Subject: Powered walking exoskeleton for our pilot

Dear design office,

We train people with a complete spinal cord injury for obstacle-course races. We need a powered lower-body walking exoskeleton: one suit a year, built to its pilot. She can't feel or move her legs. She balances on two forearm crutches and must choose each movement without letting go of them. A helper walks behind and must be able to hold the suit.

The pilot weighs up to 80 kg. Hip to knee is 385 mm, knee to ankle 385 mm, shoe size 40. A body scan will follow. Each leg needs four powered motions:

- hip forward and back: 95° and 15°, at 180°/s
- knee: 105°, at 180°/s
- ankle: 20° toes down, 8° toes up, at 100°/s
- hip sideways: 12° each way, at 100°/s

She must rise from a chair, and stand on one leg for three seconds with no weight on the crutches.

The suit may be 700 mm wide at most, for doorways, and 40 kg without crutches. Our chargers are for 48 V, and no circuit may pass 60 V DC. We want half an hour of walking per charge. Use is indoors and outdoors in dry weather, with sweat and dust.

Pilot and helper each need a stop. After a stop, or any single electrical fault, she must take at least three seconds to sink, so that the helper can catch her. Pressure sores are a danger: the support on her lower leg must be movable up or down by 60 mm.

Parts and outside work should stay under €60,000 a suit. Your prototype shop and its suppliers cover welding, composites, castings, machining, sheet and tube work, mouldings, printing, forging, gears, textiles, coatings and electronics.

Kind regards,
The team manager

# The design

## What each joint must hold

I allow 34 kg for the suit, so 114 kg stands on one foot.

- **Hip sideways:** about 89 kg hangs 0.13 m inboard of the hinge: 89 × 9.81 × 0.13 = 114 N m, held for the whole step.
- **Ankle:** 111.6 kg above the foot is 1,095 N. On the ball of the foot, about 0.125 m ahead of the axis, that is 137 N m for a moment.
- **Knee:** rising from a chair with level thighs, 92 kg acts about 0.31 m behind both knees: 92 × 9.81 × 0.31 / 2 = 140 N m each, less what the crutches carry.
- **Hip forward:** a leg held straight out asks about 75 N m (estimate).

Two joints need speed and a wide range. The other two need holding torque over a small range.

## Two kinds of drive, four of each

| Choice | Option | At the brief's limits | Verdict |
|---|---|---|---|
| Hip forward, knee | Motor and strain wave gear on the axis | 200°/s, 150 N m peak | Taken |
| | Ball screw on a 60 mm lever | 120 mm/s gives 115°/s; 180 asked | Too slow |
| Hip sideways, ankle | Ball screw on a lever | 118 and 103 N m rated | Taken |
| | The strain wave drive again | 53 N m rated; 114 asked | Too weak |
| Place of the sideways drives | Upright on the back | 260 mm pin to pin, within the width of a 320 mm backpack | Taken |
| | Lying end to end | 520 mm across a torso about 320 mm wide | Too wide |
| Covers | Printed | No tools | Taken |
| | Moulded | Eight moulds for eight pieces a year | Too dear |

Using each drive four times also keeps design work, spares and set-ups down.

## The hip and knee drive

A 70 mm frameless motor gives 0.75 N m. Through 100 to 1 at about 71% efficiency that is 53 N m, and 150 N m at the motor's 2.1 N m peak. The gear is rated at 67 N m.

One crossed roller bearing, 50 × 80 × 13, carries the joint. On one leg, about 91 kg hangs 0.28 m inboard of the hip's bearing, which is 250 N m. On the 64.3 mm roller circle this makes 0.9 + 2 × 250 / 64.3 = 8.7 kN, against 20.9 kN static. The drive is 95 mm thick and its motor side rides on the lower link.

A steel block runs in a track in the upper link's ring and meets an acetal buffer 1° past each end of the range.

## The sideways and ankle drive

A 12 × 2 ball screw gives 2π × 0.75 × 0.9 / 0.002 = 2,100 N rated, and 3,300 N at 1.17 N m. The lever is never shorter than 56 mm at the hip and 49 mm at the ankle. That gives 118/185 N m and 103/162 N m, rated/peak. Both ends are pinned, so the screw sees almost no side load.

Each hinge has two taper roller bearings 30203. At the hip, the leg's load sits 177 mm ahead of the hinge, and the bearings are 54 mm apart: 870 × 177 / 54 = 2.9 kN. With half of thrust and weight, each sees about 5 kN of its 18.6 kN static.

## Carrying the load outside the leg

The frame runs outside her leg while the foot is under her, so every link is bent sideways. One tight place is the shank's pocketed neck under the knee. When she stands on one leg, that leg slants about 11° inward, so 1,095 N passes 144 mm from the neck: 158 N m on 1,540 mm³ is 102 MPa. 7075-T6 yields above 400 MPa even in thick plate, so I can pocket the links for mass. That is for standing still: fatigue at pocket corners and threads must be worked out before release.

Rear and side hip arms are separate pieces. Two ribs on the side arm house the rear arm's end and back up its four M8 screws.

No joint tilts the foot sideways, so on its flat sole the slanting leg stands on the sole's edge. The sole's outer half needs a bevel of about 11°, at most about 8 mm into 12 mm of rubber. At that slant the sole swings 865 × sin 11° = 165 mm inboard of the sideways hinge. The whole weight hangs about (89 × 130 − 25 × 10) / 114 = 99 mm inboard of it, as the leg's own 25 kg lie some 10 mm outboard. So the load would meet the sole (165 − 99) / cos 11° = 67 mm outboard of the hinge's line, and under the midfoot the bevel would reach from 54 to 91 mm.

## Holding a body that can't feel

The torso shell is drawn to assumed sizes until her scan is in. Padded shells and straps hold the thighs, and a padded cuff holds each shin. The cuff slides 36 mm sideways, and its bracket has a second pair of holes 70 mm lower. Where a pad bears on her, the screw heads lie sunk under it or in it. Whether the pads spare her skin isn't shown: their pressure must be measured on her before release.

## Making one suit

| Pieces | Material | Process | What it asks of the shape |
|---|---|---|---|
| Back plate, bridge, arms, yokes, bones, levers, footplates | 7075-T6 | Milled | Cutter radii in pockets, few set-ups |
| Drive housings, flanges, motor cans, push tubes | 7075-T6 | Turned, drilled | Round seats, bolt circles |
| Hinge pins, bearing clamps, hub clamps | 42CrMo4 | Turned | Simple steps |
| Stop blocks | 42CrMo4 | Milled | Flat bar, two reamed holes |
| Motor shafts | Stainless 303 | Turned | Steps from one axis |
| Thigh brackets, torso hoop | 7075-T6 | Laser-cut, rolled | One thickness |
| Covers, backpack, torso shell, control housings | PA12 | Powder printed, painted | Loose screw holes |
| Thigh shells, shin cuffs | ABS | Laser-cut, bent hot | Flat blanks |
| Stop buffers | Acetal | Laser-cut | Flat |
| Pads, corset, straps | Foam, fabric | Laser-cut, fitted round | Flat blanks |
| Handles | 6061-T6 | Tube, bent soft, then hardened | One bend |

Gears, bearings, motors, ball screws, joint encoders, controllers, battery, crutches, shoe uppers and outsoles are bought.

## Power, cables and a stop

A 48 V, 220 Wh battery feeds one fused motor rail a side, held to 18 A, about 860 W. A chopper burns braking energy above 57 V. Logic has its own fuse and stays on in a stop. A stop opens both a transistor and a relay; then the motors are shorted through 0.1 Ω and brake as generators.

One 7 mm harness runs down each leg. It has free loops at the hip and winds 86 mm onto the motor can when the knee bends. Clips on both sides of the hip drive and the knee keep the pull off its plugs. The gait buttons and display sit on the right crutch's grip. For the stop on the backpack the pilot would have to let go of a crutch, so she has her own at the grip, 20 mm above the gait buttons. A torn crutch lead stops the suit too.

## Building and servicing it

The ball-screw drives are closed first, as units. Each hip and knee drive is built round the ring of its upper link, which is shut in between flange and housing. The finished legs are then joined to the pelvis. Each leg leaves the pelvis by four M8 screws and one plug. Fuses and plugs lie on top under the backpack lid, and the battery is charged in place.

## Check against the brief

| Target | Verdict |
|---|---|
| Pilot of 80 kg | Static loads met on bearings and shank neck, by the sums above; open for fatigue and the sideways hip's thin margin |
| Her sizes | Met: 385 and 385 mm, shoe size 40 |
| Ranges | Met: hip 110°/20°, knee 120°, ankle 25°/10°, sideways 15° each way |
| Speeds | Met singly: 200°/s, ankle 125°/s, sideways 115°/s |
| Rise from a chair | Not shown: 140 of 150 N m peak leaves 7% on estimated masses and levers, to be worked out again with the brakes and the crutches' share; over the rated 53, so heating is to be tested, and so is her balance on the crutches |
| One leg, three seconds | **Missed.** The torque suffices while the free leg hangs down, with almost no margin: 114 of 118 N m rated, to be worked out again with the brakes' mass. But the leg slants about 11°, and no joint tilts the foot sideways, so she stands on the edge of the sole. The sole's outer half must be bevelled to lie flat at that slant; her balance on it is to be tested, as the load would lie only 13 mm from the bevel's inner edge |
| Width 700 mm | Met: 628 mm over the hip covers, which leaves 36 mm a side for the brakes |
| Mass 40 kg | Met on paper: estimated at 31 to 34 kg without the brakes, which may add at most 6 kg; to be weighed with them |
| 48 V, never over 60 V | 48 V met; the 57 V limit is to be tested, once the braking power with the battery cut off is worked out: the chopper takes 57² / 16.5 = 197 W |
| Half an hour | To be tested: 220 Wh allows 440 W on average |
| Sinking for three seconds after a stop | To be tested on two legs, about 4.5 s estimated. **Missed on one:** twice the load on the knee leaves at most 4.5 / 2 = 2.3 s |
| The same after any single fault | **Missed:** an open leg plug takes the braking away |
| Lower-leg support moves 60 mm | Met: 70 mm |
| Hands stay on the crutches; helper's hold and stop | Met: buttons at the grip, two handles, a stop button on the backpack and a socket for one on a cable. With 114 kg on both handles, bending and twist at each root make 84 MPa, of 240 for 6061-T6 |
| Pilot's own stop | Met: a red button at the grip, within reach of her thumb |
| Sweat and dust | To be tested; gears are sealed, drives covered, but the backpack's open vents need a filter |
| €60,000 | Not costed; served by two repeated drives and printed covers |

There are no holding brakes, which saves mass, but after a stop or with an open leg plug only crutches and helper take the pilot. The drives need brakes that close without power and that the helper can ease by hand to let her down.

These weak spots stay open:

- Rising from a chair, standing on the ball of the foot and holding a leg straight out exceed rated torque. They are moments of a movement, not poses to hold, but the motors' heat over repeated moves must be worked out.
- The power limit lets hip and knee give 150 N m together only up to about 80°/s. If her rise or steps turn out to ask more, the motor rails must change.

Open points, not yet in the model that follows:
- Brakes: their torque, their room and the helper's release are to be worked out. She doesn't walk in the suit, and I don't release it, without them.
- The bevelled soles: they hold up release too. A bevel lets the hips down by some millimetres, and the free foot loses as much room over the floor. Its slope, its inner edge and that room are to be worked out together.

design.py (build123d, millimetres) builds the pieces and their assembly, and ends with product, the parts list, where each made piece names the folder of its shop programs. Its other words: bodies: what moves as one, the first standing still; joins: how the copies of a body hold; joints: a tree, each at 0 in the pose drawn; loops: pins that close a linkage; couples: gears, screws, belts and cables; cables: drawn only; order: each copy with the way it comes from, and how far; show: about six seconds of the product at work; beside: lies by the product; yearly: how many are made in a year; spec: the ratings, loads, sizes and flows of such a product; drives: what moves each axis; tools: tool points with their payload; balances: it walks, flies, swims or balances; tolerances: datums, sizes and fits that matter, by piece. Part 1 of 5:

FILE: design.py
"""Powered walking exoskeleton with eight axes: hip sideways, hip flexion, knee and ankle on each leg.

Limbs are drawn for the pilot's left side, upright: x outward from the middle of the pelvis, y to the back,
z up from the limb's own axis. Drives, pins and screws are drawn about their z axis.
"""

import math
from functools import cache, partial

from build123d import *


# ---------------------------------------------------------------- skeleton
THIGH = 385
SHANK = 385
ANKLE_HEIGHT = 95
SWAY_X = 85  # axis of the hip's sideways motion
HIP_X = 215  # inner face of the hip drive
KNEE_X = 180  # inner face of the knee drive
RANGES = {"sway": (-15, 15), "hip": (-20, 110), "knee": (0, 120), "ankle": (-25, 10)}  # out, forward, bent, toes up
LEFT, RIGHT = 1, -1
SIDES = {LEFT: "left", RIGHT: "right"}

LEAN = 7
HIP_HEIGHT = 869
POSE = {LEFT: {"sway": 12, "hip": 6, "knee": 9, "ankle": 0}, RIGHT: {"sway": -10, "hip": 6, "knee": 9, "ankle": 2}}
CRUTCH_TIP = {LEFT: (588, -508), RIGHT: (-471, -439)}
CRUTCH_LEAN = {LEFT: (-21, -19, -30), RIGHT: (-24, 7, 0)}  # back, sideways, about its tube

# ---------------------------------------------------------------- metric screws
PITCH = {2: 0.4, 2.5: 0.45, 3: 0.5, 4: 0.7, 5: 0.8, 6: 1, 8: 1.25}
CLEAR = {2: 2.4, 2.5: 2.9, 3: 3.4, 4: 4.5, 5: 5.5, 6: 6.6, 8: 9}
CAP_HEAD = {2: 3.8, 2.5: 4.5, 3: 5.5, 4: 7, 5: 8.5, 6: 10, 8: 13}
CAP_KEY = {2: 1.5, 2.5: 2, 3: 2.5, 4: 3, 5: 4, 6: 5, 8: 6}
LOW_KEY = {3: 2, 4: 2.5, 5: 3, 6: 4}  # button and countersunk heads
DOWEL_D = 6
PLAY = 0.01  # off the radius of a spigot
SLIP = 0.08  # off the radius of a wide spigot in a milled seat
TIGHT = 0.01  # off the radius of a seat for a bearing or bush
BOND = 0.02  # glue line on the radius

# ---------------------------------------------------------------- rotary drive: z runs outward from its inner face
FLANGE_R, FLANGE_T, FLANGE_BOSS = 59.5, 4.5, (48.5, 2.5)
RING_R, RING_BORE_R, RING_Z = 61.5, 49.6, (3, 21.5)  # the bright ring of the upper link
BOLT_R = 54
FLANGE_SCREWS, BONE_SCREWS = 12, 12
HOUSING_R, MOUNT_R, MOUNT_Z = 49, 58.5, (22.5, 30)
BONE_RING_Z = (30, 49)  # ring and neck of the lower link
LEAD_SLOT = (6.5, 56)  # right through that ring, so that it passes over the read head's lead: width, reach
STOP_R, STOP_DEPTH, OVERRUN = 58.2, 5.5, 1  # track of the stop block, and degrees past the range to each buffer
STOP_AT, STOP_HALF, STOP_PIN_HALF, STOP_T = {LEFT: -150, RIGHT: -30}, 11.5, 5.5, 6  # the block and its two dowels, in degrees round the drive
DOWEL_ZONE = 0.02  # position tolerance of their holes, which are reamed in one set-up
BUFFER_ARC, BUFFER_EAR, STOP_PLAY = 50, (57.3, 2.8), 0.2  # a buffer gives 2 degrees, and holds the blow from full speed to the gear's 280 N m
ROLLER_R, ROLLER_Z = (25, 40), (13, 26)  # crossed roller bearing 50 x 80 x 13
ROLLER_B = ROLLER_Z[1] - ROLLER_Z[0]
CLAMP_Z, CLAMP_BOLT_R, CLAMP_PLACES = (9, 15.5), 44.5, 16  # half as thick as the bearing is wide
NIP = 0.15  # what stays open under each clamp, so that it presses on the narrowest ring too
SEAL_R, SEAL_Z = 28, 10.6  # O-ring 56 x 1.5
SCALE_R, SCALE_T = (32, 40), 2  # ring of the joint encoder
READER_EARS = 11  # degrees to each side of the read head
SPLINE_R, SPLINE_Z, SPLINE_BOLT_R, SPLINE_SCREWS = 42.5, (51, 61), 37.5, 12  # strain wave set 25
SPLINE_W = SPLINE_Z[1] - SPLINE_Z[0]
CUP_Z, CUP_BOSS_T, CUP_BOLT_R, CUP_SCREWS = 29.2, 5.33, 15, 8
CUP_DOWEL, CUP_DOWEL_Z = (4, 16), 18  # four of them carry the torque from the flexspline to the flange
CUP_DOWEL_PLAY = 0.05  # in the flexspline, as much as the places of its holes scatter
WAVE_TOP, WAVE_BORE_R = 66.2, 5.5
WAVE_WASHER = (4.3, 16, 1.2)  # holds the wave generator against the shaft's collar: bore, outside, height
SHAFT_KEY, KEY_Z, KEYWAY_DEPTH, SHAFT_THREAD = (4, 10), 58, 2.5, 9  # DIN 6885
RIM_TOP, MOTOR_BOLT_R, MOTOR_SCREWS = 56.5, 45.75, 6  # the circular spline stands above the rim and centres the motor plate
MOTOR_FLANGE_Z = (66, 70)
SHAFT_R, SHAFT_TOP = 6, 86.3
SHAFT_FIT = [-0.003, 0.008]  # ISO 286 j6, under both bearings and the rotor bell
BELL_BORE_R, BELL_FIT = SHAFT_R - 0.015, "H6"  # this press fit carries the motor's torque
MOTOR_BEARING_Z, MOTOR_SEAT_R, SPACER_T = (67.2, 73.7), 10.5 - TIGHT / 2, 1.5  # two 6801
STACK_Z = 73.5  # frameless motor 70 x 10
CAN_R, CAN_Z = 37.5, (89.9, 92.4)
CAN_SLOT, CAN_SLOT_FLOOR, ENCODER_LEAD_R, MOTOR_LEAD_Z = 7, 84, 19.5, 87  # for the leads, in its top and its wall
BIG_MOTOR = {"outer": 35, "gap": 25.5, "bore": 20, "stack": 10, "ends": 5, "rim": 2}
GEAR_RATIO = 100
BOARD_T, ENCODER_BOARD_R, ENCODER_SCREW_X = 1.6, 14, 10.5
MAGNET_R, MAGNET_T = 3, 2.5

# ---------------------------------------------------------------- linear drive: z runs from its upper pin to the rod end
DRIVE_LENGTH = 260  # pin to pin, as the push tube is drawn
LEAD, STROKE = 2, 16.8  # ball screw 12 x 2; the way to each buffer, just past the range
NUT_BUFFER, TUBE_BUFFER = (22, 37, 4), (16, 22, 6)  # bore, outside, height
THRUST, ROD_SPEED = (2100, 3300), 120  # newtons at the motor's rated 0.75 N m, and at 1.17 of its peak 2.1; mm a second
LEAST_LEVER = {"sway": 56, "ankle": 49}  # at the worse end of the range
FORK_GAP, FORK_CHEEK, FORK_HALF = 12.4, 7.6, 9  # for a shoulder screw 8 x 25
FORK_SEAT, FORK_THREAD = 5, 10  # the far cheek bears the end of the shoulder, then takes the thread
EYE_R, EYE_W, EYE_SEAT_R, PIN_D = 11, 12, 5 - TIGHT, 8
ROD_END_W = 9
BARREL_R, BARREL_Z = 27, (13, 17, 65)  # base, floor and mouth of the motor barrel
SMALL_MOTOR = {"outer": 25, "gap": 17.5, "bore": 13, "stack": 25, "ends": 4, "rim": 1.6}
SMALL_STACK_Z, BARREL_LEAD_X = 25.5, 18
SCREW_Z, SCREW_R, JOURNAL_R = (24.7, 75, 149), 6, 5  # end, shoulder and tip of the ball screw
MAGNET_Z, CUP_R, CUP_SPIGOT, CUP_HOLE = 20.7, 4, (1.5, 4), 5
HUB_Z, HUB_KEY, HUB_KEY_Z, HUB_KEY_DEPTHS = 30, (3, 16), 44, (1.8, 1.4)  # DIN 6885: depths in screw and hub
THRUST_Z, THRUST_R, THRUST_B = (59, 67), (7.5, 11, 13), 8  # two bearings 7000: the shoulders of both rings, outside, width
THRUST_SHIM = (19, 26, 0.3)  # DIN 988; its thickness is picked at assembly, so that their outer rings have no end play
CIRCLIP_T, CIRCLIP_GROOVE = 1.2, (13.6, 1.3)  # DIN 472, 26 x 1.2
CIRCLIP_Z = THRUST_Z[0] - THRUST_SHIM[2] - CIRCLIP_T  # the flank of its groove that takes the thrust
GUIDE_R, GUIDE_Z, GUIDE_FLOOR = (19, 20.5), (55.5, 155), 78
BARREL_SCREW_Z, NOSE_SCREW_Z = 60.5, 151.3
NUT_Z, NUT_FLANGE_T, NUT_L, NUT_BOLT_R, NUT_BOLTS = 101, 5, 28, 14.5, (30, 150, 210, 330)
NUT_R, NUT_FLANGE_R, NUT_FLATS = 10, 18.5, 24
PUSH_R, PUSH_END, PUSH_THREAD = 8, 228, 14
BUSH_Z, WIPER_Z, NOSE_END = 157, 175, 178

# ---------------------------------------------------------------- hinges of the hip's sideways axis and the ankle
# Each runs in two taper roller bearings 30203, back to back, with a seal ring on the outer side of each
TAPER_BORE = 17  # bore
TAPER_OD = 40  # outside diameter
TAPER_T = 13.25  # width in all, back to back
TAPER_B = 12  # width of the inner ring
TAPER_CW = 11  # width of the outer ring
TAPER_RI = 1  # inner ring: corner radius at the back, smallest
TAPER_RO = 1.0  # outer ring: corner radius at the back, smallest
TAPER_ROLLER = 5.4  # roller diameter, middle
TAPER_N = 14  # rollers
TAPER_ANGLE = 13.134  # outer raceway from the axis
TAPER_LEAN = 11.054  # roller axis from the shaft's axis
TAPER_APEX = -66.056  # height where the cones meet
TAPER_S = 74.325  # from there to the roller's middle
HINGE_R, HINGE_SEAT_R, HINGE_SHOULDER_R = TAPER_BORE / 2, TAPER_OD / 2 - TIGHT, 17.5
HINGE_SEAL_T = 0.3
HINGE_SPACER_T, SWAY_KEY, SWAY_KEYWAY = 4.7, (5, 20), (3, 2.3)  # DIN 6885: depths in pin and arm
HINGE_CAP_R, HINGE_CAP_BOLT_R, HINGE_CAP_Z = 27, 23.5, (2.5, 14, 17)  # top of its flange, its ceiling, its top

# ---------------------------------------------------------------- pelvis
PLATE_Y, PLATE_FLOOR = (145, 159), 3
SPINE_HALF, PLATE_TOP = 84, 290
ARM_Y, ARM_HALF, ARM_WALL = (160, 194), 23, 10
ARM_MID = sum(ARM_Y) / 2
BRIDGE_Y, BRIDGE_HALF, BRIDGE_Z, BRIDGE_SINK = (195, 211), 54, (-27, 35), 27
BRIDGE_SCREWS = [(x, z) for x in (-45, 45) for z in (-17, 25)]
BRIDGE_DOWELS = [(-22, -17), (22, -17)]
BRIDGE_POCKET, BRIDGE_WELL = ((-36, 36), (-8, 27), 12), ((-9, 9), (-19, 27), 44)  # in its front: across, high, deep
SWAY_LEVER, SWAY_PIVOT = 60, (118, 258)
ANCHOR_HALF, ANCHOR_Z, ANCHOR_T = 26, (-9, 30), 8  # the foot of a drive's anchor, about its pin
ANCHOR_EYE_HALF, ANCHOR_NOTCH = 14.5, 12
ANCHOR_SCREWS, ANCHOR_DOWELS = [(x, z) for x in (-20, 20) for z in (1, 23)], [(-6, 22), (6, 22)]
ARM_SCREWS, ARM_SINK = [(ARM_MID + y, z) for y in (-8.5, 8.5) for z in (-14, 14)], 8
ARM_RIB, ARM_RIB_PLAY = (8, 5), 0.06  # two ribs on the side arm house the end of the rear arm, and back its screws against the hip's torque: width, height; room a side
HANDLE_D, HANDLE_WALL, HANDLE_AT, HANDLE_BOLT_Y = 22, 3, (24, 174, 14), (182, 196)
HANDLE_LEGS, HANDLE_BEND = (62, 120), 44
PACK_HALF, PACK_Y, PACK_Z, PACK_WALL, PACK_CORNER = 160, (142.5, 177, 250), (52, 300), 2.5, 26
PACK_POSTS = [(s * x, z) for s in SIDES for x, z in ((150, 272), (104, 66))]
LID_SLOT = 4.4  # for the lid's screws; each points to the middle between them, and takes up how the two prints shrink
SHELL_SCREWS = [(s * x, z) for s in SIDES for x, z in ((36, 112), (19, 248), (44, 248))]
BATTERY, BATTERY_Z = (140, 72, 76), 96
BATTERY_SCREWS = [(x, z) for x in (-77, 77) for z in (-26, 26)]
POWER_BOARD, POWER_BOARD_T, POWER_BOARD_Z = (200, 104), 2.4, 192  # it lies over the computer, with every plug and fuse open to the hand
POWER_BOARD_SCREWS = [(x, z) for x in (-77, 77) for z in (-46, 46)]
BOARD_PLUGS = {"battery": (-90, -37), "left leg": (-86, 26), "right leg": (86, 26), "left logic": (-90, 6), "right logic": (90, 6),
               "computer": (-88, -8), "data": (-88, -21), "lid": (90, -22)}
STANDOFFS = (6, 45)
COMPUTER, COMPUTER_SCREWS = (117, 112, 36), [(x, z) for x in (-47.5, 47.5) for z in (-45, 45)]
CARRIER_T, COMPUTER_SOCKET_Z, COMPUTER_SOCKETS = 2, 16, {"data": -30, "computer": -10, "right bus": 10, "left bus": 30}
SERVO, SERVO_SCREW, SERVO_SOCKET = (40, 72, 18), 32, (9.5, 22)  # servo controller with its feet
SERVO_SOCKETS = {"in": (-1, -1), "out": (1, -1), "motor": (-1, 1), "encoders": (1, 1)}  # each is keyed; in and out carry both supplies and the bus
PELVIS_SERVO_AT = (42, 269)
STOP_BUTTON_AT, MAIN_SWITCH_AT = (0, 217), (70, 217)  # on top of the backpack
SWITCH_GUARD = (10.5, 13, 10)  # a collar, so that only a fingertip reaches the main switch: radii, height
FAN_AT, SPEAKER_AT, FAN_PITCH = (-62, 266), (62, 266), 32  # in its back
SOCKETS_AT = {"Socket": (-120, 88), "Helper socket": (-120, 124), "Charge socket": (-120, 160)}  # for the crutch, the helper's stop and the charger, each with its own key
LID_RIB_X = (30, 40)  # one on each side of the stop button
HARNESS_D, HARNESS_EXIT, LEG_PLUG = 7, (159.5, 92), (-10, 48)  # a socket in each side of the tray: its inner end, and the end of its plug
CLIP_AT, CLIP_REACH, CLIP_T = (153, -2), 11, 1.2  # holds the harness on the side arm
# From the plug to that clip it is 220 long on both sides, and bends on four diameters with the leg right out: a point on the pelvis, then points on the arm
SWAY_LOOP = {LEFT: [(259, 173, 100), (296, 205, 49), (279, 221, 20), (245, 185, 8)], RIGHT: [(257, 178, 85), (262, 205, 91), (262, 214, 52), (245, 185, 13)]}
YOKE_CLIP, THIGH_CLIP, SHANK_CLIP, CLIP_POST = (20, -68), (-21, -262), (-20, -61), 20  # and behind each joint, so that no plug is pulled; a standoff lifts it at the motors
ANGLED_PLUG, ANGLED_PLUG_EXIT = (17, 10, 13), (12, 8)  # over a controller's socket: its size; how far along and how high its cable leaves
SMALL_RELIEF = (8, 7.3, 1.6, 11, 4.8, 12, 3.8)  # cord bushing: hole, its flats, thickest wall, head, its height, length, cord

# ---------------------------------------------------------------- shells, pads and straps
# A course is the middle line of a bent sheet seen from above: start, heading, then straights and (radius, degrees to the left).
TORSO_T, TORSO_PAD_T, TORSO_HALF, TORSO_BACK, TORSO_R, TORSO_WING = 4, 8, 158, 133, 105, 48
# Outlines give the lower and upper edge along the sheet, from its middle.
TORSO_EDGE = [(0, -26, 338), (30, -26, 339), (48, -10, 341), (75, 48, 350), (110, 100, 378), (150, 122, 410), (185, 130, 417), (215, 134, 389), (245, 140, 318), (266, 160, 250)]
TORSO_PAD_EDGE = [(0, 84, 324), (60, 86, 322), (85, 92, 314), (110, 112, 305), (145, 130, 296), (175, 138, 292), (205, 142, 291), (235, 148, 288), (253, 164, 252)]
# Rows of the shell: z, half width, back. It is straight round the waist, and flares over the seat and the ribs.
TORSO_WAIST = (95, 270)
TORSO_ROWS = [(-40, TORSO_HALF, 140), (30, TORSO_HALF, 138), *((z, TORSO_HALF, TORSO_BACK) for z in TORSO_WAIST), (330, 168, 135), (380, 174, 138), (425, 175, 140)]
HOOP_T, HOOP_END, HOOP_EDGE = 6, 38, [(0, 214, 268), (90, 214, 268), (190, 180, 262), (245, 158, 252), (269, 160, 246)]
HOOP_ROUND = 0.5  # of its cut edges, which the pilot's arms meet
KEYHOLE = (26, 40, 22)  # radius, height of its centre, width of the slit
CORSET_T, CORSET_FRONT, CORSET_R, CORSET_END = 5, -125, 105, 62
CORSET_EDGE = [(0, 8, 268), (25, 12, 268), (55, 32, 268), (90, 42, 268), (200, 50, 268), (235, 90, 268), (275, 140, 262)]
CORSET_SCREWS = [(4, 170), (4, 236)]
FLAP_T = 3
FLAPS = {"upper": (206, 266, 72), "middle": (122, 200, 113), "lower": (54, 116, 72)}  # from, to, reach across the front
RATCHETS = [(242, 16), (168, 44), (98, 22)]  # height, and degrees round the left front
STRAP_T, STRAP_W, TAPE_T = 2, 50, 2
THIGH_SHELL_T, THIGH_SHELL_R, THIGH_MIDDLE, THIGH_PAD_T = 3, 58, 108, 6
THIGH_BEND_Y, THIGH_BACK, THIGH_FLARE, THIGH_SHELL_Z = 18, 19, 8, -210  # its flat back is that wide at this height, and widens upward by that angle
# The lower edge of the thigh shell rises at the back, where the calf comes up.
THIGH_SHELL_EDGE = [(0, -298, -130), (20, -305, -120), (50, -304, -117), (108, -289, -113), (152, -289, -111), (192, -288, -108), (224, -271, -108), (246, -183, -114)]
THIGH_PAD_EDGE = [(0, -296, -130), (16, -301, -124), (43, -300, -121), (99, -286, -117), (141, -286, -115), (178, -284, -112), (205, -266, -112), (231, -180, -118)]
UPPER_STRAP_Z, LOWER_STRAP_Z, STRAP_RIVETS = -153, -266, (-12, 12)
UPPER_STRAP_FRONT, STRAP_LOOP_ANGLE = -12, -30
LOWER_STRAP_FRONT, LOWER_STRAP_LAP = -58.5, (165, 250)
THIGH_SHELL_SCREWS, THIGH_BACK_SCREWS = ([(u, THIGH_SHELL_Z + z) for z in (-20, 20)] for u in (-2, 109))
RAIL_T, RAIL_W, RAIL_SCREWS = 6, 58, [(y, z) for y in (-14, 11) for z in (-198, -228)]
CUFF_T, CUFF_PAD_T, CUFF_R, CUFF_FLAT, CUFF_H, CUFF_FRONT = 3, 6, 33, 38, 74, -69
SHIN_X, SHIN_Z = 122, -130
CUFF_RIVETS, FRONT_RIVETS = [(-25, -14), (-25, 14)], (35, 28)  # in its sides: y, z; in its front: degrees round each bend, z
RIVET_TAIL = 1.4  # depth of the countersink that a front rivet's tail is set in

# ---------------------------------------------------------------- thigh
BONE_HALF, BONE_WALL, BONE_FLOOR = 28, 14, 6
BONE_X = tuple(KNEE_X + z for z in RING_Z)
YOKE_Z = (-130, -66)
YOKE_BLEND = 25  # from its ring into its neck
YOKE_FLOOR, YOKE_WALL, YOKE_FILLET, YOKE_STEP_Z = 8, 6, 4, -104  # the leads pass over its step
YOKE_SCREWS = [(y, z) for y in (-15, 15) for z in (-84, -116)]
YOKE_DOWELS = [(0, -84), (0, -116)]
THIGH_POCKETS = [(-188, -148), (-282, -240), (-318, -294)]
THIGH_SERVO_Z = -174
LUG_PIN = (-37.5, 58 - THIGH)  # stands outward from the lug of the knee's ring
THIGH_COVER_SCREWS = [(y, z) for y in (-21, 21) for z in (-226, -288)]

# ---------------------------------------------------------------- shank and foot
DRIVE_X = 223  # plane of the ankle drive
ANKLE_PIVOT, ANKLE_LEVER = (-28, -131), (-55, 2)
BEAM_X, BEAM_Y = 186, (2, 38)
HUB_X = (192, 229)
SHANK_SERVO_X, SHANK_SERVO_Z, SHANK_FLOOR = 218, (-152, -232), 3
SHANK_POCKETS = [(-178, -142), (-258, -206), (-318, -270)]
NECK_WALLS = (5, 14)  # in front of and behind the pocket under the knee; the rear one carries the beam into the ring
SHANK_COVER_SCREWS = [(-32, -96), (-9, -96), (-7, -300)]
POST_AT, POST_R, POST_H, POST_LEG_T, POST_LEG_H = (221, -87), 18, 54, 8, 20
POST_SCREWS = [(10, SHIN_Z), (30, SHIN_Z)]
POST_DROP, SHANK_PLATE_Z, SHANK_PLATE_T = 70, (-24, 16), 6  # to a second pair of holes, for a longer shank; the plate that covers them
BAR_Y, BAR_NECK, BAR_LOOP, BAR_SLOT, BAR_END = (-98, -84), 20, (100, 42), (80, 21), 238
BAR_MID, POST_SLOT = sum(BAR_Y) / 2, BAR_NECK + 0.2
SHIN_ROD_D, SHIN_ROD_L = 6, 98
SLIDER, SLIDER_T, SLIDER_LUG, SLEEVE_L, SLIDER_SCREW_Z = (38, 74), 5, 7, 23.6, 28
SLIDER_X, BAR_LOOP_X = SHIN_X + 11, 115.5  # the slider is at the outer end of its slot, and goes 36 inward
LEVER_X, LEVER_BOSS_R, LEVER_SLOT = (181, 191), 14, 13.5
ANKLE_PIN_BOLT_R, ANKLE_PIN_FLANGE = 13.5, (19, 4)
FOOT_T, FOOT_TAB_T, FOOT_FILLET, FOOT_TAB_Y, FOOT_TAB_TOP = 11, 8, 4, (-35, 23), -21
FOOT_SCREWS = [(y, z) for y in (-27, 15) for z in (-28, -48)]
FOOT_DOWELS = [(-27, -38), (15, -38)]  # they carry the ankle's torque
FOOT_OUTLINE = [(LEVER_X[0], -43, 2), (166, -47, 9), (178, -168, 16), (120, -168, 16), (103, -50, 60), (103, 52, 16), (142, 52, 16), (150, 31, 9), (LEVER_X[0], 31, 2)]
FOOT_POCKETS, FOOT_FLOOR = [((130, 162), (-158, -66)), ((113, 137), (-20, 42))], 4  # in its underside
OUTSOLE_T, SOLE_T = 12, 30
# Rows of the shoe: height over the floor, toe, heel, half width at heel and toe, middle at heel and toe.
SOLE_ROWS = [(0, -209, 67, 39, 50, 125, 157), (OUTSOLE_T, -211, 68, 40, 51, 125, 157)]
UPPER_ROWS = [(SOLE_T, -204, 64, 33, 46, 125, 157), (40, -203, 66, 37.5, 47, 125, 157), (52, -193, 66, 38, 45, 125, 155), (62, -160, 65, 38, 43, 125, 147), (74, -122, 63, 38, 40, 126, 139),
              (92, -92, 59, 37, 38, 127, 133), (112, -68, 56, 37, 37, 128, 131), (130, -58, 55, 38, 38, 129, 129), (150, -56, 57, 40, 40, 129, 129)]
TOE_CAP = (-125, 50, 0.8)  # sewn over the upper: its back edge, its height, its thickness
SHOE_STRAP_Z, LACE_Z = (112, 134), (66, 72, 79, 87, 96, 105)
SHOE_LOOP_AT = 0.62  # share of the way round the ankle

# ---------------------------------------------------------------- covers
COVER_R, COVER_WALL, COVER_GAP, COVER_DOME = 62.5, 2.2, 0.4, 2.8
COVER_EDGE = 22.2  # where a cover starts on its drive
# Rows: z, front, back, seam between the halves, crown.
THIGH_ROWS = [(0, -62.5, 62.5, 292, 314), (-55, -62, 60.5, 291, 314), (-120, -60, 55, 277, 308), (-180, -58, 49, 260, 296), (-240, -56.5, 43, 256, 284), (-317, -55, 37, 256, 277)]
SHANK_ROWS = [(0, -62.5, 62.5, 256, 279), (-50, -63.5, 60, 256, 279), (-110, -65, 55.5, 252, 278), (-175, -66.5, 51, 246, 274), (-240, -68, 47.5, 242.5, 267), (-300, -68.5, 44.5, 240, 260), (-357, -68.5, 42, 238, 253)]
THIGH_STEP = [(HIP_X + COVER_EDGE, -52), (BONE_X[1], -72)]  # the inner face steps in under the drive
SHANK_STEP = [(KNEE_X + COVER_EDGE, -68), (193.5, -80)]
KNEE_RELIEF = [(-12, -320), (-12, -312), (60, -283), (60, -320)]  # room for the bent knee; it cuts the floor square
THIGH_POSTS = [(-46, -84), (45, -84), (-48, -304), (34.5, -238)]
SHANK_POSTS = [(-53, -92), (47.5, -92), (-24, -338)]
COVER_HOLE = 3.6  # ISO 273 coarse for M3, as long prints shrink unevenly
POST_D = 8.6
HARNESS_Z, HARNESS_R = 76.5, 41.6  # where the harness lies round a motor can, level with the seam of the cover
GROMMET, GROMMET_ANGLE = (8, 12, 16, 2), 45  # at the back of the hip: bore, hole, flange, wall
KNEE_EYE_Y, KNEE_EYE_D = -38, 9  # the harness slides through the floor of the thigh cover
KNEE_SLOT, KNEE_SLOT_W, LIP_T, LIP_SEAT = (2, 142), 9, 1, 6  # its way in the seam of the shank cover, too narrow for a finger, and the lip that shuts it
FRONT_HOLE = (4, 215, -268)  # in the front of the shank cover: diameter, x, z
PRINT_TILT, TORSO_TILT = 45, -44  # the shank covers and the torso shell lie across the corner of the printer's room

# ---------------------------------------------------------------- crutches: z up from the tip, the grip toward -y
CRUTCH_TUBES = {"lower": (19, 14, 660), "upper": (22.4, 405, 930)}  # diameter, from, to
CRUTCH_WALL, CRUTCH_HOLES = 1.5, range(520, 760, 25)
GRIP_Z, GRIP_D, GRIP_L, GRIP_TILT = 965, 33, 128, 8
STEM_L, STEM_BEND, ARM_CUFF_R = 235, 10, 46
BOX, BOX_Z, BOX_WALL, BOX_Y = (48, 90, 24), 818, 2, -15
BOX_SCREWS = [(x, z) for x in (-18.5, 18.5) for z in (-39.5, 39.5)]
INPUT_BOARD, INPUT_BOARD_SCREWS = (40, 64), [(-15, -27), (15, 27)]
HEAD, HEAD_WALL, HEAD_LID_T, DISPLAY = (34, 30, 86), 2.5, 3, (26, 20, 2.5)
HEAD_SCREWS = [(10.5, -15.5), (-10.5, 55)]


# ================================================================ sketches and features that many pieces share
DOWN = (Align.CENTER, Align.CENTER, Align.MAX)
UP = (Align.CENTER, Align.CENTER, Align.MIN)


def polar(radius, degrees):
    return radius * math.cos(math.radians(degrees)), radius * math.sin(math.radians(degrees))


def circle_of(radius, count, start=None):
    """A bolt circle; without a start, it straddles the axes."""
    return [polar(radius, (180 / count if start is None else start) + 360 * k / count) for k in range(count)]


def moved(spots, du, dv):
    return [(u + du, v + dv) for u, v in spots]


def side_plane(x):
    """Seen from the outer side: u is y, v is z."""
    return Plane.YZ.offset(x)


def front_plane(y):
    """Seen from the front: u is x, v is z."""
    return Plane.XZ.offset(-y)


def outline(points):
    """A face through corners (u, v), or (u, v, radius) where they are rounded."""
    face = Face(Wire.make_polygon([Vector(*p[:2]) for p in points]))
    for u, v, radius in (p for p in points if len(p) > 2 and p[2]):
        face = face.fillet_2d(radius, [face.vertices().sort_by_distance((u, v, 0))[0]])
    return face if face.normal_at().Z > 0 else -face


def disc(radius, at=(0, 0)):
    return Face(Wire.make_circle(radius)).moved(Location((*at, 0)))


def panel(u, v, radius=0):
    """A rectangle between two values of u and two of v."""
    return outline([(u[0], v[0], radius), (u[1], v[0], radius), (u[1], v[1], radius), (u[0], v[1], radius)])


def sector(radius, start, end, corner=0):
    face = Face(Wire([Edge.make_line((0, 0), polar(radius, start)), Edge.make_three_point_arc(*(polar(radius, a) for a in (start, (start + end) / 2, end))), Edge.make_line(polar(radius, end), (0, 0))]))
    return face.fillet_2d(corner, face.vertices().sort_by_distance((0, 0, 0))[1:]) if corner else face


def blended(radius, *faces):
    """Faces joined into one, with the cutter's radius in every inside corner."""
    face = faces[0].fuse(*faces[1:]).clean().face()
    inside = lambda v: sum(face.is_inside(Vector(v) + Vector(*polar(0.2, a + 1))) for a in range(0, 360, 10)) > 18
    return face.fillet_2d(radius, [v for v in face.vertices() if inside(v)])


def chamfered(profile):
    """The corners of a turned profile; (r, z, c) is a corner with a chamfer of c."""
    points = []
    for k, (r, z, *c) in enumerate(profile):
        for other in (profile[k - 1], profile[(k + 1) % len(profile)]) if c else [None]:
            share = c[0] / math.hypot(other[0] - r, other[1] - z) if other else 0
            points.append((r + share * (other[0] - r), z + share * (other[1] - z)) if other else (r, z))
    return points


def half_section(profile):
    return Plane.XZ * outline(chamfered(profile))


def ring_profile(inner, outer, z0, z1, chamfer=0.0):
    edge = (chamfer,) if chamfer else ()
    return [(inner, z0), (outer, z0, *edge), (outer, z1, *edge), (inner, z1)]


def slab(face, plane, span, mode=Mode.ADD):
    """Extrudes a face between two values of x (side_plane) or y (front_plane)."""
    start, end = plane(span[0]), plane(span[1])
    extrude(start * face, amount=abs(span[1] - span[0]), dir=end.origin - start.origin, mode=mode)


def seats(plane, spots, flip=False):
    """A place at each spot of a plane, with z along the plane's normal, or against it."""
    return [plane.location * Pos(*spot) * Rot(180 * flip, 0, 0) for spot in spots]


def radial(radius, z, angles):
    return [Rot(0, 0, a) * Pos(radius, 0, z) * Rot(0, 90, 0) for a in angles]


def drilled(places, *steps):
    """Holes that go down from each place; a step is (diameter, depth)."""
    with Locations(*places):
        for diameter, depth in steps:
            Cylinder(diameter / 2, depth, align=DOWN, mode=Mode.SUBTRACT)


def tapped(places, size, depth):
    """Blind threads, drilled three pitches deeper."""
    drilled(places, (size, depth), (round(size - PITCH[size] + 0.001, 2 if size < 3 else 1), depth + 3 * PITCH[size]))


def reamed(places, diameter, depth):
    """Blind holes for dowels, drilled 1 deeper than the reamer goes."""
    drilled(places, (diameter, depth), (round(diameter - 0.2, 1), depth + 1))


def countersunk(places, size, depth):
    """Holes for ISO 10642 heads."""
    drilled(places, (CLEAR[size], depth))
    with Locations(*places):
        Cone(CLEAR[size] / 2, 1.12 * size, 1.12 * size - CLEAR[size] / 2, align=DOWN, mode=Mode.SUBTRACT)


def bored(places, radius, depth, lead_in=0.5):
    """Seats with a lead-in."""
    drilled(places, (2 * radius, depth))
    with Locations(*places):
        Cone(radius, radius + lead_in, lead_in, align=DOWN, mode=Mode.SUBTRACT)


def relief_holes(places, relief):
    """Holes with two flats for strain relief bushings; a thicker wall is thinned from inside."""
    hole, flats, wall, head, *_ = relief
    for place in places:
        extrude(place * (disc(hole / 2) & panel((-hole, hole), (-flats / 2, flats / 2))), amount=3, dir=-Plane(place).z_dir, mode=Mode.SUBTRACT)
        drilled([place * Pos(0, 0, 0.1 - wall)], (head, 2))


def between(rows, at):
    """A row between the given ones, on smooth curves that never overshoot them."""
    rows = sorted(rows)
    at = min(max(at, rows[0][0]), rows[-1][0])
    rates = [[(v - u) / (b[0] - a[0]) for u, v in zip(a, b)] for a, b in zip(rows, rows[1:])]
    slopes = [rates[0], *([2 * p * q / (p + q) if p * q > 0 else 0 for p, q in zip(a, b)] for a, b in zip(rates, rates[1:])), rates[-1]]
    k = max(i for i in range(len(rates)) if rows[i][0] <= at)
    h = rows[k + 1][0] - rows[k][0]
    t = (at - rows[k][0]) / h
    return [(1 + 2 * t) * (1 - t) ** 2 * a + t * (1 - t) ** 2 * h * p + t * t * (3 - 2 * t) * b + t * t * (t - 1) * h * q for a, b, p, q in zip(rows[k], rows[k + 1], slopes[k], slopes[k + 1])][1:]


def mirrored(shape):
    with BuildPart() as part:
        add(shape.mirror(Plane.YZ))
    return part.part


class Sheet:
    """A sheet that stands upright and is bent along a course. edges gives its lower and upper edge at a length along it."""

    def __init__(self, start, heading, course, thickness, edges):
        self.start, self.heading, self.course, self.thickness, self.edges = start, heading, course, thickness, edges
        self.lengths = [leg[0] * math.radians(abs(leg[1])) if isinstance(leg, tuple) else leg for leg in course]
        self.length = sum(self.lengths)

    def span(self, along):
        return self.edges(along) if callable(self.edges) else self.edges

    def at(self, along, left=0.0):
        """The point at that length along the course, and that far to its left."""
        point, heading = Vector(*self.start), self.heading
        for leg, length in zip(self.course, self.lengths):
            step = min(max(along, 0), length)
            if isinstance(leg, tuple):
                radius, turn = math.copysign(leg[0], leg[1]), leg[1] * step / length
                point += Vector(*polar(radius, heading + 90)) - Vector(*polar(radius, heading + turn + 90))
                heading += turn
            else:
                point += Vector(*polar(step, heading))
            along -= length
        return point + Vector(*polar(left, heading + 90))

    def plan(self):
        """Its section seen from above."""
        marks, half = [sum(self.lengths[:k]) for k in range(len(self.course) + 1)], self.thickness / 2
        edges = [Edge.make_line(self.at(end, half), self.at(end, -half)) for end in (0, self.length)]
        for leg, a, b in zip(self.course, marks, marks[1:]):
            for left in (half, -half):
                ends = self.at(a, left), self.at(b, left)
                edges.append(Edge.make_three_point_arc(ends[0], self.at((a + b) / 2, left), ends[1]) if isinstance(leg, tuple) else Edge.make_line(*ends))
        return Face(Wire.combine(edges)[0])

    def point(self, along, z, left):
        return self.at(along, left) + Vector(0, 0, z)

    def flat(self, along, z):
        """Where that point lies on the flat blank."""
        return along, z

    def wall(self, low, high):
        return Solid.extrude(Plane.XY.offset(low) * self.plan(), (0, 0, high - low))

    def trim(self, wide):
        """Keeps what lies between its edges, and no further than wide from its course."""
        count = round(self.length / 4)
        marks = [self.length * k / count for k in range(count + 1)]
        rails = [Edge.make_spline([self.point(along, self.edges(along)[edge], left) for along in marks], parameters=marks) for left, edge in ((wide, 0), (-wide, 0), (-wide, 1), (wide, 1))]
        sides = [Face.make_surface_from_curves(rails[k - 1], rails[k]) for k in range(4)]
        ends = [Face(Wire.make_polygon([rail @ end for rail in rails])) for end in (0, 1)]
        add(Solid(Shell(sides + ends)), mode=Mode.INTERSECT)

    def form(self):
        """Adds the sheet to an empty part: its plan extruded, and trimmed to its edges where these are shaped."""
        add(self.wall(*((-500, 500) if callable(self.edges) else self.edges)))
        if callable(self.edges):
            self.trim(self.thickness)


class Flared(Sheet):
    """A trough: straight, bend, a back along -x, bend, straight. Its second bend leans by an angle, so that it widens upward.
    Its course holds at the height z."""

    def __init__(self, angle, z, *sheet):
        super().__init__(*sheet)
        self.angle, self.z, self.back = angle, z, (sum(self.lengths[:2]), sum(self.lengths[:3]))

    def lean(self, along):
        """The place on the back about which the sheet has turned, and how far."""
        pivot = min(max(along, self.back[0]), self.back[1])
        return pivot, self.angle * (pivot - self.back[0]) / self.lengths[2]

    def turn(self, along):
        pivot, angle = self.lean(along)
        centre = self.at(pivot) + Vector(0, 0, self.z)
        return Pos(centre) * Rot(0, -angle, 0) * Pos(-centre)

    def point(self, along, z, left):
        return (self.turn(along) * Pos(super().point(along, z, left))).position

    def flat(self, along, z):
        pivot, angle = self.lean(along)
        return tuple(Vector(pivot, self.z) + Vector(along - pivot, z - self.z).rotate(Axis.Z, -angle))[:2]

    def wall(self, low, high):
        reach = self.lengths[2] / math.tan(math.radians(self.angle)) - 10  # the back runs out to a point
        ends = self.z - reach, self.z + reach
        upright = Sheet(self.start, self.heading, self.course[:2], self.thickness, ends)
        leaning = Sheet(tuple(self.at(self.back[1]))[:2], 180, self.course[3:], self.thickness, ends)
        back = Face(Wire.make_polygon([self.point(self.back[u], ends[v], -self.thickness / 2) for u, v in ((0, 0), (1, 0), (1, 1), (0, 1))]))
        return upright.wall(*ends).fuse(Solid.extrude(back, (0, -self.thickness, 0)), leaning.wall(*ends).moved(self.turn(self.length))).clean()


def even_edges(rows, middle):
    """Edges that are alike on both sides of a sheet's middle."""
    both = [(-row[0], *row[1:]) for row in rows[1:]] + rows
    return lambda along: between(both, along - middle)


# ================================================================ rotary drive, for both hips and both knees
HUB_TOP = ROLLER_Z[1] - NIP
OUTPUT_FLANGE = [(0, -FLANGE_BOSS[1]), (FLANGE_BOSS[0], -FLANGE_BOSS[1], 2), (FLANGE_BOSS[0], 0), (FLANGE_R - SLIP, 0, 0.8), (FLANGE_R - SLIP, FLANGE_T, 0.3),
                 (SCALE_R[0] - BOND, FLANGE_T), (SCALE_R[0] - BOND, FLANGE_T + SCALE_T, 0.3), (29, FLANGE_T + SCALE_T),
                 (29, SEAL_Z - 1), (SEAL_R, SEAL_Z - 1), (SEAL_R, SEAL_Z + 1), (29, SEAL_Z + 1), (29, ROLLER_Z[0], 0.3), (ROLLER_R[0], ROLLER_Z[0]), (ROLLER_R[0], HUB_TOP, 0.5),
                 (10, HUB_TOP, 0.5), (10, 4), (0, 4)]
BEARING_CLAMP = [(29.2, CLAMP_Z[0], 0.4), (HOUSING_R, CLAMP_Z[0], 0.4), (HOUSING_R, CLAMP_Z[1] - NIP, 0.3), (ROLLER_R[1] + 3 * PLAY, CLAMP_Z[1] - NIP, 0.4),
                 (ROLLER_R[1] + 3 * PLAY, ROLLER_Z[0]), (35.5, ROLLER_Z[0]), (35.5, 12.4), (29.2, 12.4)]
GEAR_HOUSING = [(ROLLER_R[1], CLAMP_Z[1], 0.5), (HOUSING_R, CLAMP_Z[1], 0.4), (HOUSING_R, MOUNT_Z[0]), (MOUNT_R, MOUNT_Z[0], 0.4), (MOUNT_R, MOUNT_Z[1], 0.4), (HOUSING_R - PLAY, MOUNT_Z[1]),
                (HOUSING_R - PLAY, 33), (34.6, 33), (34.6, 43), (HOUSING_R - PLAY, 43), (HOUSING_R - PLAY, RIM_TOP, 0.5), (SPLINE_R + PLAY, RIM_TOP, 0.5), (SPLINE_R + PLAY, SPLINE_Z[0]),
                (32.6, SPLINE_Z[0], 0.4), (32.6, 27), (35.5, 27), (35.5, ROLLER_Z[1]), (ROLLER_R[1], ROLLER_Z[1])]
HUB_CLAMP = [(7.5, 23), (10 - PLAY, 23, 0.4), (10 - PLAY, ROLLER_Z[1]), (29, ROLLER_Z[1], 0.3), (29, 28.7, 0.8), (20, 28.7), (20, CUP_Z), (10 - PLAY, CUP_Z), (10 - PLAY, 32.5, 0.4), (7.5, 32.5)]
CUP_WASHER = ring_profile(10.5, 20, CUP_Z + CUP_BOSS_T, CUP_Z + CUP_BOSS_T + 2)
MOTOR_PLATE = [(SPLINE_R + PLAY, RIM_TOP, 0.4), (HOUSING_R - 0.1, RIM_TOP, 0.3), (HOUSING_R - 0.1, MOTOR_FLANGE_Z[0], 0.3), (43 - PLAY, MOTOR_FLANGE_Z[0]), (43 - PLAY, 67.5, 0.3), (15.5, 67.5),
               (15.5, MOTOR_BEARING_Z[1] + 5, 0.4), (MOTOR_SEAT_R, MOTOR_BEARING_Z[1] + 5, 0.4), (MOTOR_SEAT_R, MOTOR_BEARING_Z[1]), (9, MOTOR_BEARING_Z[1]), (9, MOTOR_BEARING_Z[0] + 5), (MOTOR_SEAT_R, MOTOR_BEARING_Z[0] + 5),
               (MOTOR_SEAT_R, MOTOR_BEARING_Z[0], 0.4), (13.4, MOTOR_BEARING_Z[0]), (13.4, 65.5), (41.5, 65.5), (41.5, SPLINE_Z[1] + 0.3), (SPLINE_R + PLAY, SPLINE_Z[1] + 0.3)]
MOTOR_CAN = [(43, MOTOR_FLANGE_Z[0], 0.3), (HOUSING_R - 0.1, MOTOR_FLANGE_Z[0], 0.3), (HOUSING_R - 0.1, MOTOR_FLANGE_Z[1], 0.3), (CAN_R, MOTOR_FLANGE_Z[1]), (CAN_R, CAN_Z[1], 1.2), (0, CAN_Z[1]), (0, CAN_Z[0]),
             (33.8, CAN_Z[0]), (33.8, STACK_Z + BIG_MOTOR["stack"]), (BIG_MOTOR["outer"] + BOND, STACK_Z + BIG_MOTOR["stack"]), (BIG_MOTOR["outer"] + BOND, 67.7, 0.5), (43, 67.7)]
MOTOR_SHAFT = [(0, SPLINE_Z[0] + 0.3), (WAVE_BORE_R - PLAY, SPLINE_Z[0] + 0.3, 0.4), (WAVE_BORE_R - PLAY, WAVE_TOP), (7.3, WAVE_TOP), (7.3, MOTOR_BEARING_Z[0]), (SHAFT_R, MOTOR_BEARING_Z[0]), (SHAFT_R, SHAFT_TOP, 0.5),
               (MAGNET_R + 0.05, SHAFT_TOP), (MAGNET_R + 0.05, SHAFT_TOP - MAGNET_T), (0, SHAFT_TOP - MAGNET_T)]
BELL_WEB_Z = MOTOR_BEARING_Z[1] + 5 + SPACER_T
BELL_TOP = BELL_WEB_Z + 2.5  # well under the encoder's plug and lead
ROTOR_BELL = [(17, STACK_Z - 3, 0.3), (21.5, STACK_Z - 3), (21.5, STACK_Z - 2), (BIG_MOTOR["bore"] - BOND, STACK_Z - 2), (BIG_MOTOR["bore"] - BOND, BELL_TOP, 0.5),
              (8.5, BELL_TOP), (8.5, STACK_Z + 12, 0.3), (BELL_BORE_R, STACK_Z + 12), (BELL_BORE_R, BELL_WEB_Z, 0.4), (17, BELL_WEB_Z)]  # reamed, and 0.03 tight on the shaft
SHAFT_SPACER = ring_profile(SHAFT_R + 0.05, 7.3, 0, SPACER_T)
STOP_PINS = {side: [polar(BOLT_R, at + k * STOP_PIN_HALF) for k in (-1, 1)] for side, at in STOP_AT.items()}
BLOCK_PINS = [polar(BOLT_R, k * STOP_PIN_HALF) for k in (-1, 1)]
CLAMP_SCREWS = circle_of(CLAMP_BOLT_R, CLAMP_PLACES, -90)[1:]  # the read head takes the lowest place
CUP_DOWELS = circle_of(CUP_BOLT_R, 4, 180 / CUP_SCREWS)
READER_LEAD_AT = polar(CLAMP_BOLT_R, -90)
READER_SCREWS = [polar(CLAMP_BOLT_R, -90 + a) for a in (-READER_EARS, READER_EARS)]
ENCODER_SCREWS = [(-ENCODER_SCREW_X, 0), (ENCODER_SCREW_X, 0)]


def level(z):
    return Plane.XY.offset(z)


def dowel_places(holes, z, *datums):
    """Holds a piece's dowel holes close to their places, from its seat and its register."""
    return {"datums": [list(point) for point in datums], "features": [{"at": [x, y, z], "position": DOWEL_ZONE} for x, y in holes]}


def make_output_flange():
    with BuildPart() as flange:
        revolve(half_section(OUTPUT_FLANGE), Axis.Z)
        countersunk(seats(level(0), circle_of(BOLT_R, FLANGE_SCREWS), flip=True), 4, FLANGE_T)
        cup_screws = circle_of(CUP_BOLT_R, CUP_SCREWS, 0)
        tapped(seats(level(HUB_TOP), cup_screws), 4, 11)
        drilled(seats(level(HUB_TOP), cup_screws), (3.3, HUB_TOP + FLANGE_BOSS[1]))
        reamed(seats(level(HUB_TOP), CUP_DOWELS), CUP_DOWEL[0] - 0.02, 9)
    return flange.part


def make_bearing_clamp():
    with BuildPart() as clamp:
        revolve(half_section(BEARING_CLAMP), Axis.Z)
        face, thick = level(CLAMP_Z[0]), CLAMP_Z[1] - CLAMP_Z[0]
        drilled(seats(face, CLAMP_SCREWS, flip=True), (CLEAR[4], thick))
        tapped(seats(face, READER_SCREWS, flip=True), 2, 3.5)
        drilled(seats(face, [READER_LEAD_AT], flip=True), (CLEAR[3], thick))
    return clamp.part


def make_stop_block():  # it stands on two dowels in the gear housing, and runs in the track of the upper link
    with BuildPart() as block:
        with BuildSketch():
            add(sector(STOP_R - STOP_PLAY, -STOP_HALF, STOP_HALF))
            Circle(RING_BORE_R, mode=Mode.SUBTRACT)
        extrude(amount=STOP_T)
        drilled(seats(level(STOP_T), BLOCK_PINS), (DOWEL_D - 0.02, STOP_T))
    return block.part


def buffer_ear(end, sense, play=0.0):
    """At the end of a track; sense: 1 if the track runs on from there toward larger angles."""
    reach, radius = BUFFER_EAR
    return disc(radius - play, polar(reach, end + sense * math.degrees(math.asin(radius / reach))))


def make_stop_buffer():  # its ear keeps it at the end of the track, under the flange of the gear housing
    with BuildPart() as buffer:
        with BuildSketch():
            add(sector(STOP_R - STOP_PLAY, 0, BUFFER_ARC, BUFFER_EAR[1]) + sector(STOP_R - STOP_PLAY, BUFFER_ARC / 2, BUFFER_ARC))
            add(buffer_ear(0, 1, STOP_PLAY))
            Circle(RING_BORE_R, mode=Mode.SUBTRACT)
        extrude(amount=STOP_T)
    return buffer.part


def make_gear_housing():
    with BuildPart() as housing:
        revolve(half_section(GEAR_HOUSING), Axis.Z)
        tapped(seats(level(CLAMP_Z[1]), CLAMP_SCREWS, flip=True), 4, 11)
        drilled(seats(level(CLAMP_Z[1]), [READER_LEAD_AT], flip=True), (CLEAR[3], 19))
        drilled(seats(level(MOUNT_Z[1]), circle_of(BOLT_R, BONE_SCREWS)), (4, 8))
        drilled(seats(level(MOUNT_Z[1]), STOP_PINS[LEFT] + STOP_PINS[RIGHT]), (DOWEL_D - 0.02, 8))  # a pair for each leg
        drilled(seats(level(SPLINE_Z[0]), circle_of(SPLINE_BOLT_R, SPLINE_SCREWS, 0)), (4, 9))
        tapped(seats(level(RIM_TOP), circle_of(MOTOR_BOLT_R, MOTOR_SCREWS, 0)), 3, 8)
    return housing.part

def make_hub_clamp():  # holds the inner ring and centres the flexspline
    with BuildPart() as clamp:
        revolve(half_section(HUB_CLAMP), Axis.Z)
        drilled(seats(level(CUP_Z), circle_of(CUP_BOLT_R, CUP_SCREWS, 0)), (CLEAR[4], 4))
        drilled(seats(level(CUP_Z), CUP_DOWELS), (CUP_DOWEL[0] + 0.02, 4))
    return clamp.part


def make_cup_washer():
    with BuildPart() as washer:
        revolve(half_section(CUP_WASHER), Axis.Z)
        drilled(seats(level(CUP_WASHER[-1][1]), circle_of(CUP_BOLT_R, CUP_SCREWS, 0)), (CLEAR[4], 3))
    return washer.part


def make_motor_plate():  # shuts the grease in
    with BuildPart() as plate:
        revolve(half_section(MOTOR_PLATE), Axis.Z)
        drilled(seats(level(MOTOR_FLANGE_Z[0]), circle_of(MOTOR_BOLT_R, MOTOR_SCREWS, 0)), (CLEAR[3], MOTOR_FLANGE_Z[0] - RIM_TOP))
    return plate.part


def lead_way():
    """The leads go through it ahead of the stator, and are drawn out as that slides in. Silicone then shuts it"""
    return panel((-CAN_SLOT / 2, CAN_SLOT / 2), (-CAN_R - CAN_SLOT / 2, CAN_SLOT / 2 - ENCODER_LEAD_R), 3)


def make_motor_can():
    with BuildPart() as can:
        revolve(half_section(MOTOR_CAN), Axis.Z)
        drilled(seats(level(MOTOR_FLANGE_Z[1]), circle_of(MOTOR_BOLT_R, MOTOR_SCREWS, 0)), (CLEAR[3], 5))
        drilled(seats(level(CAN_Z[1]), ENCODER_SCREWS), (2, 3))
        extrude(level(CAN_SLOT_FLOOR) * lead_way(), amount=CAN_Z[1] - CAN_SLOT_FLOOR, mode=Mode.SUBTRACT)
    return can.part


def keyway(width, length, radius, z):
    """A keyway along z in a shaft's +y side."""
    with BuildSketch(front_plane(radius)) as way:
        with Locations((0, z)):
            SlotOverall(length, width, rotation=90)
    return way.sketch


def make_motor_shaft():
    with BuildPart() as shaft:
        revolve(half_section(MOTOR_SHAFT), Axis.Z)
        extrude(keyway(*SHAFT_KEY, WAVE_BORE_R, KEY_Z), amount=KEYWAY_DEPTH, mode=Mode.SUBTRACT)
        tapped(seats(level(MOTOR_SHAFT[0][1]), [(0, 0)], flip=True), 4, SHAFT_THREAD)
    return shaft.part


def turned(profile):
    with BuildPart() as part:
        revolve(half_section(profile), Axis.Z)
    return part.part


def make_rotor_bell():
    return turned(ROTOR_BELL)


def make_shaft_spacer():
    return turned(SHAFT_SPACER)


def make_encoder_board():  # reads the magnet on a motor's shaft
    with BuildPart() as board:
        Cylinder(ENCODER_BOARD_R, BOARD_T, align=UP)
        drilled(seats(level(BOARD_T), ENCODER_SCREWS), (2.2, BOARD_T))
    return board.part


# ================================================================ linear drive, for both hips sideways and both ankles
MOTOR_BARREL = [(0, -FORK_HALF), (23.5, -FORK_HALF), (23.5, BARREL_Z[0]), (BARREL_R, BARREL_Z[0], 1), (BARREL_R, BARREL_Z[2], 0.3), (SMALL_MOTOR["outer"] + BOND, BARREL_Z[2], 0.5),
                (SMALL_MOTOR["outer"] + BOND, SMALL_STACK_Z), (24.2, SMALL_STACK_Z), (24.2, BARREL_Z[1]), (0, BARREL_Z[1])]
SCREW_HOUSING = [(THRUST_R[2], GUIDE_Z[0], 0.5), (25 - PLAY, GUIDE_Z[0], 0.5), (25 - PLAY, BARREL_Z[2]), (BARREL_R, BARREL_Z[2], 0.3), (BARREL_R, BARREL_Z[2] + 2), (GUIDE_R[1], BARREL_Z[2] + 5),
                 (GUIDE_R[1], GUIDE_Z[1]), (GUIDE_R[0], GUIDE_Z[1], 0.4), (GUIDE_R[0], GUIDE_FLOOR), (THRUST_R[1], GUIDE_FLOOR), (THRUST_R[1], SCREW_Z[1]), (THRUST_R[2], SCREW_Z[1]),
                 (THRUST_R[2], CIRCLIP_Z + CIRCLIP_GROOVE[1]), (CIRCLIP_GROOVE[0], CIRCLIP_Z + CIRCLIP_GROOVE[1]), (CIRCLIP_GROOVE[0], CIRCLIP_Z), (THRUST_R[2], CIRCLIP_Z)]
NOSE_Z = GUIDE_Z[1] - 7.5
NOSE_CAP = [(13, NOSE_Z, 0.4), (GUIDE_R[0] - 2 * PLAY, NOSE_Z, 0.5), (GUIDE_R[0] - 2 * PLAY, GUIDE_Z[1]), (GUIDE_R[1], GUIDE_Z[1]), (GUIDE_R[1], BUSH_Z), (12, BUSH_Z + 8), (12, NOSE_END, 1), (PUSH_R + 0.2, NOSE_END),
            (PUSH_R + 0.2, WIPER_Z + 1), (9.25, WIPER_Z + 1), (9.25, WIPER_Z - 1), (PUSH_R + 0.2, WIPER_Z - 1), (PUSH_R + 0.2, BUSH_Z + 15), (9 - TIGHT, BUSH_Z + 15), (9 - TIGHT, BUSH_Z, 0.4), (13, BUSH_Z)]
PUSH_Z = NUT_Z + NUT_FLANGE_T
# Going out, a buffer on the tube's shoulder lands on the nose; going in, the nut lands on one in the housing. The screw's tip stays free.
STOP_OUT, PUSH_BORE_END = BUSH_Z - STROKE - TUBE_BUFFER[2], SCREW_Z[2] + STROKE + 5
PUSH_TUBE = [(NUT_R + 0.03, PUSH_Z, 0.4), (NUT_FLANGE_R - 0.2, PUSH_Z, 0.3), (NUT_FLANGE_R - 0.2, PUSH_Z + 7, 0.3), (NUT_R + 2, PUSH_Z + 7), (NUT_R + 2, STOP_OUT, 0.5), (PUSH_R - 0.03, STOP_OUT),
             (PUSH_R - 0.03, PUSH_END, 0.8), (0, PUSH_END), (0, PUSH_BORE_END), (SCREW_R + 0.5, PUSH_BORE_END), (SCREW_R + 0.5, NUT_Z + NUT_L + 0.5), (NUT_R + 0.03, NUT_Z + NUT_L + 0.5)]
ROTOR_END = SMALL_STACK_Z + SMALL_MOTOR["stack"] + 2
ROTOR_HUB = [(JOURNAL_R + PLAY, HUB_Z, 0.3), (SMALL_MOTOR["bore"] - BOND, HUB_Z, 0.5), (SMALL_MOTOR["bore"] - BOND, ROTOR_END), (14.5, ROTOR_END), (14.5, ROTOR_END + 1.5), (THRUST_R[0], ROTOR_END + 1.5),
             (THRUST_R[0], THRUST_Z[0]), (JOURNAL_R + PLAY, THRUST_Z[0])]
MAGNET_CUP = [(0, MAGNET_Z + MAGNET_T), (MAGNET_R + 0.05, MAGNET_Z + MAGNET_T), (MAGNET_R + 0.05, MAGNET_Z), (CUP_R, MAGNET_Z), (CUP_R, SCREW_Z[0]), (CUP_SPIGOT[0] - BOND, SCREW_Z[0]),
              (CUP_SPIGOT[0] - BOND, SCREW_Z[0] + CUP_SPIGOT[1], 0.3), (0, SCREW_Z[0] + CUP_SPIGOT[1])]
EYE_WASHER = ring_profile(6.75, EYE_R, 0, (EYE_W - ROD_END_W) / 2)
HUB_KEYWAY = (HUB_KEY[0], JOURNAL_R + HUB_KEY_DEPTHS[1])
QUARTERS = (45, 135, 225, 315)
NUT_SCREWS = [polar(NUT_BOLT_R, a) for a in NUT_BOLTS]


def fork_holes(place, blind=False):
    """For a shoulder screw: place is on the face under its head."""
    shoulder = FORK_CHEEK + FORK_GAP + FORK_SEAT
    drilled([place], (PIN_D, shoulder))
    if blind:
        tapped([place * Pos(0, 0, -shoulder)], 6, FORK_THREAD + 3)
    else:
        drilled([place], (6, shoulder + FORK_THREAD))


def make_motor_barrel():
    with BuildPart() as barrel:
        revolve(half_section(MOTOR_BARREL), Axis.Z)
        with BuildSketch(level(BARREL_Z[0])):
            Circle(BARREL_R)
            for cheek in ((FORK_GAP / 2, FORK_GAP / 2 + FORK_CHEEK), (-FORK_GAP / 2 - FORK_SEAT - FORK_THREAD, -FORK_GAP / 2)):
                add(panel((-FORK_HALF, FORK_HALF), cheek), mode=Mode.SUBTRACT)
        extrude(amount=-BARREL_Z[0] - FORK_HALF, mode=Mode.SUBTRACT)
        fork_holes(seats(front_plane(FORK_GAP / 2 + FORK_CHEEK), [(0, 0)], flip=True)[0])
        drilled(seats(level(BARREL_Z[1]), ENCODER_SCREWS), (2, 4))
        drilled(seats(level(BARREL_Z[1]), [(-BARREL_LEAD_X, 0), (BARREL_LEAD_X, 0)]), (5, 4))  # motor and encoder leads
        drilled(radial(BARREL_R, BARREL_SCREW_Z, QUARTERS), (3.2, 3))
    return barrel.part


def make_screw_housing():
    with BuildPart() as housing:
        revolve(half_section(SCREW_HOUSING), Axis.Z)
        tapped(radial(25, BARREL_SCREW_Z, QUARTERS), 3, 6)
        drilled(radial(GUIDE_R[1], NOSE_SCREW_Z, QUARTERS), (3.2, 3))
    return housing.part


def make_nose_cap():
    with BuildPart() as cap:
        revolve(half_section(NOSE_CAP), Axis.Z)
        drilled(radial(GUIDE_R[0], NOSE_SCREW_Z, QUARTERS), (3, 7))
    return cap.part


def make_push_tube():
    with BuildPart() as tube:
        revolve(half_section(PUSH_TUBE), Axis.Z)
        drilled(seats(level(PUSH_Z), NUT_SCREWS, flip=True), (4, 7))
        tapped(seats(level(PUSH_END), [(0, 0)]), 8, PUSH_THREAD)
    return tube.part


def make_rotor_hub():
    with BuildPart() as hub:
        revolve(half_section(ROTOR_HUB), Axis.Z)
        extrude(level(HUB_Z) * panel((0, HUB_KEYWAY[1]), (-HUB_KEYWAY[0] / 2, HUB_KEYWAY[0] / 2)), amount=THRUST_Z[0] - HUB_Z, mode=Mode.SUBTRACT)
    return hub.part


def make_magnet_cup():  # keeps an encoder's magnet off the steel of a ball screw or a hinge pin
    return turned(MAGNET_CUP)
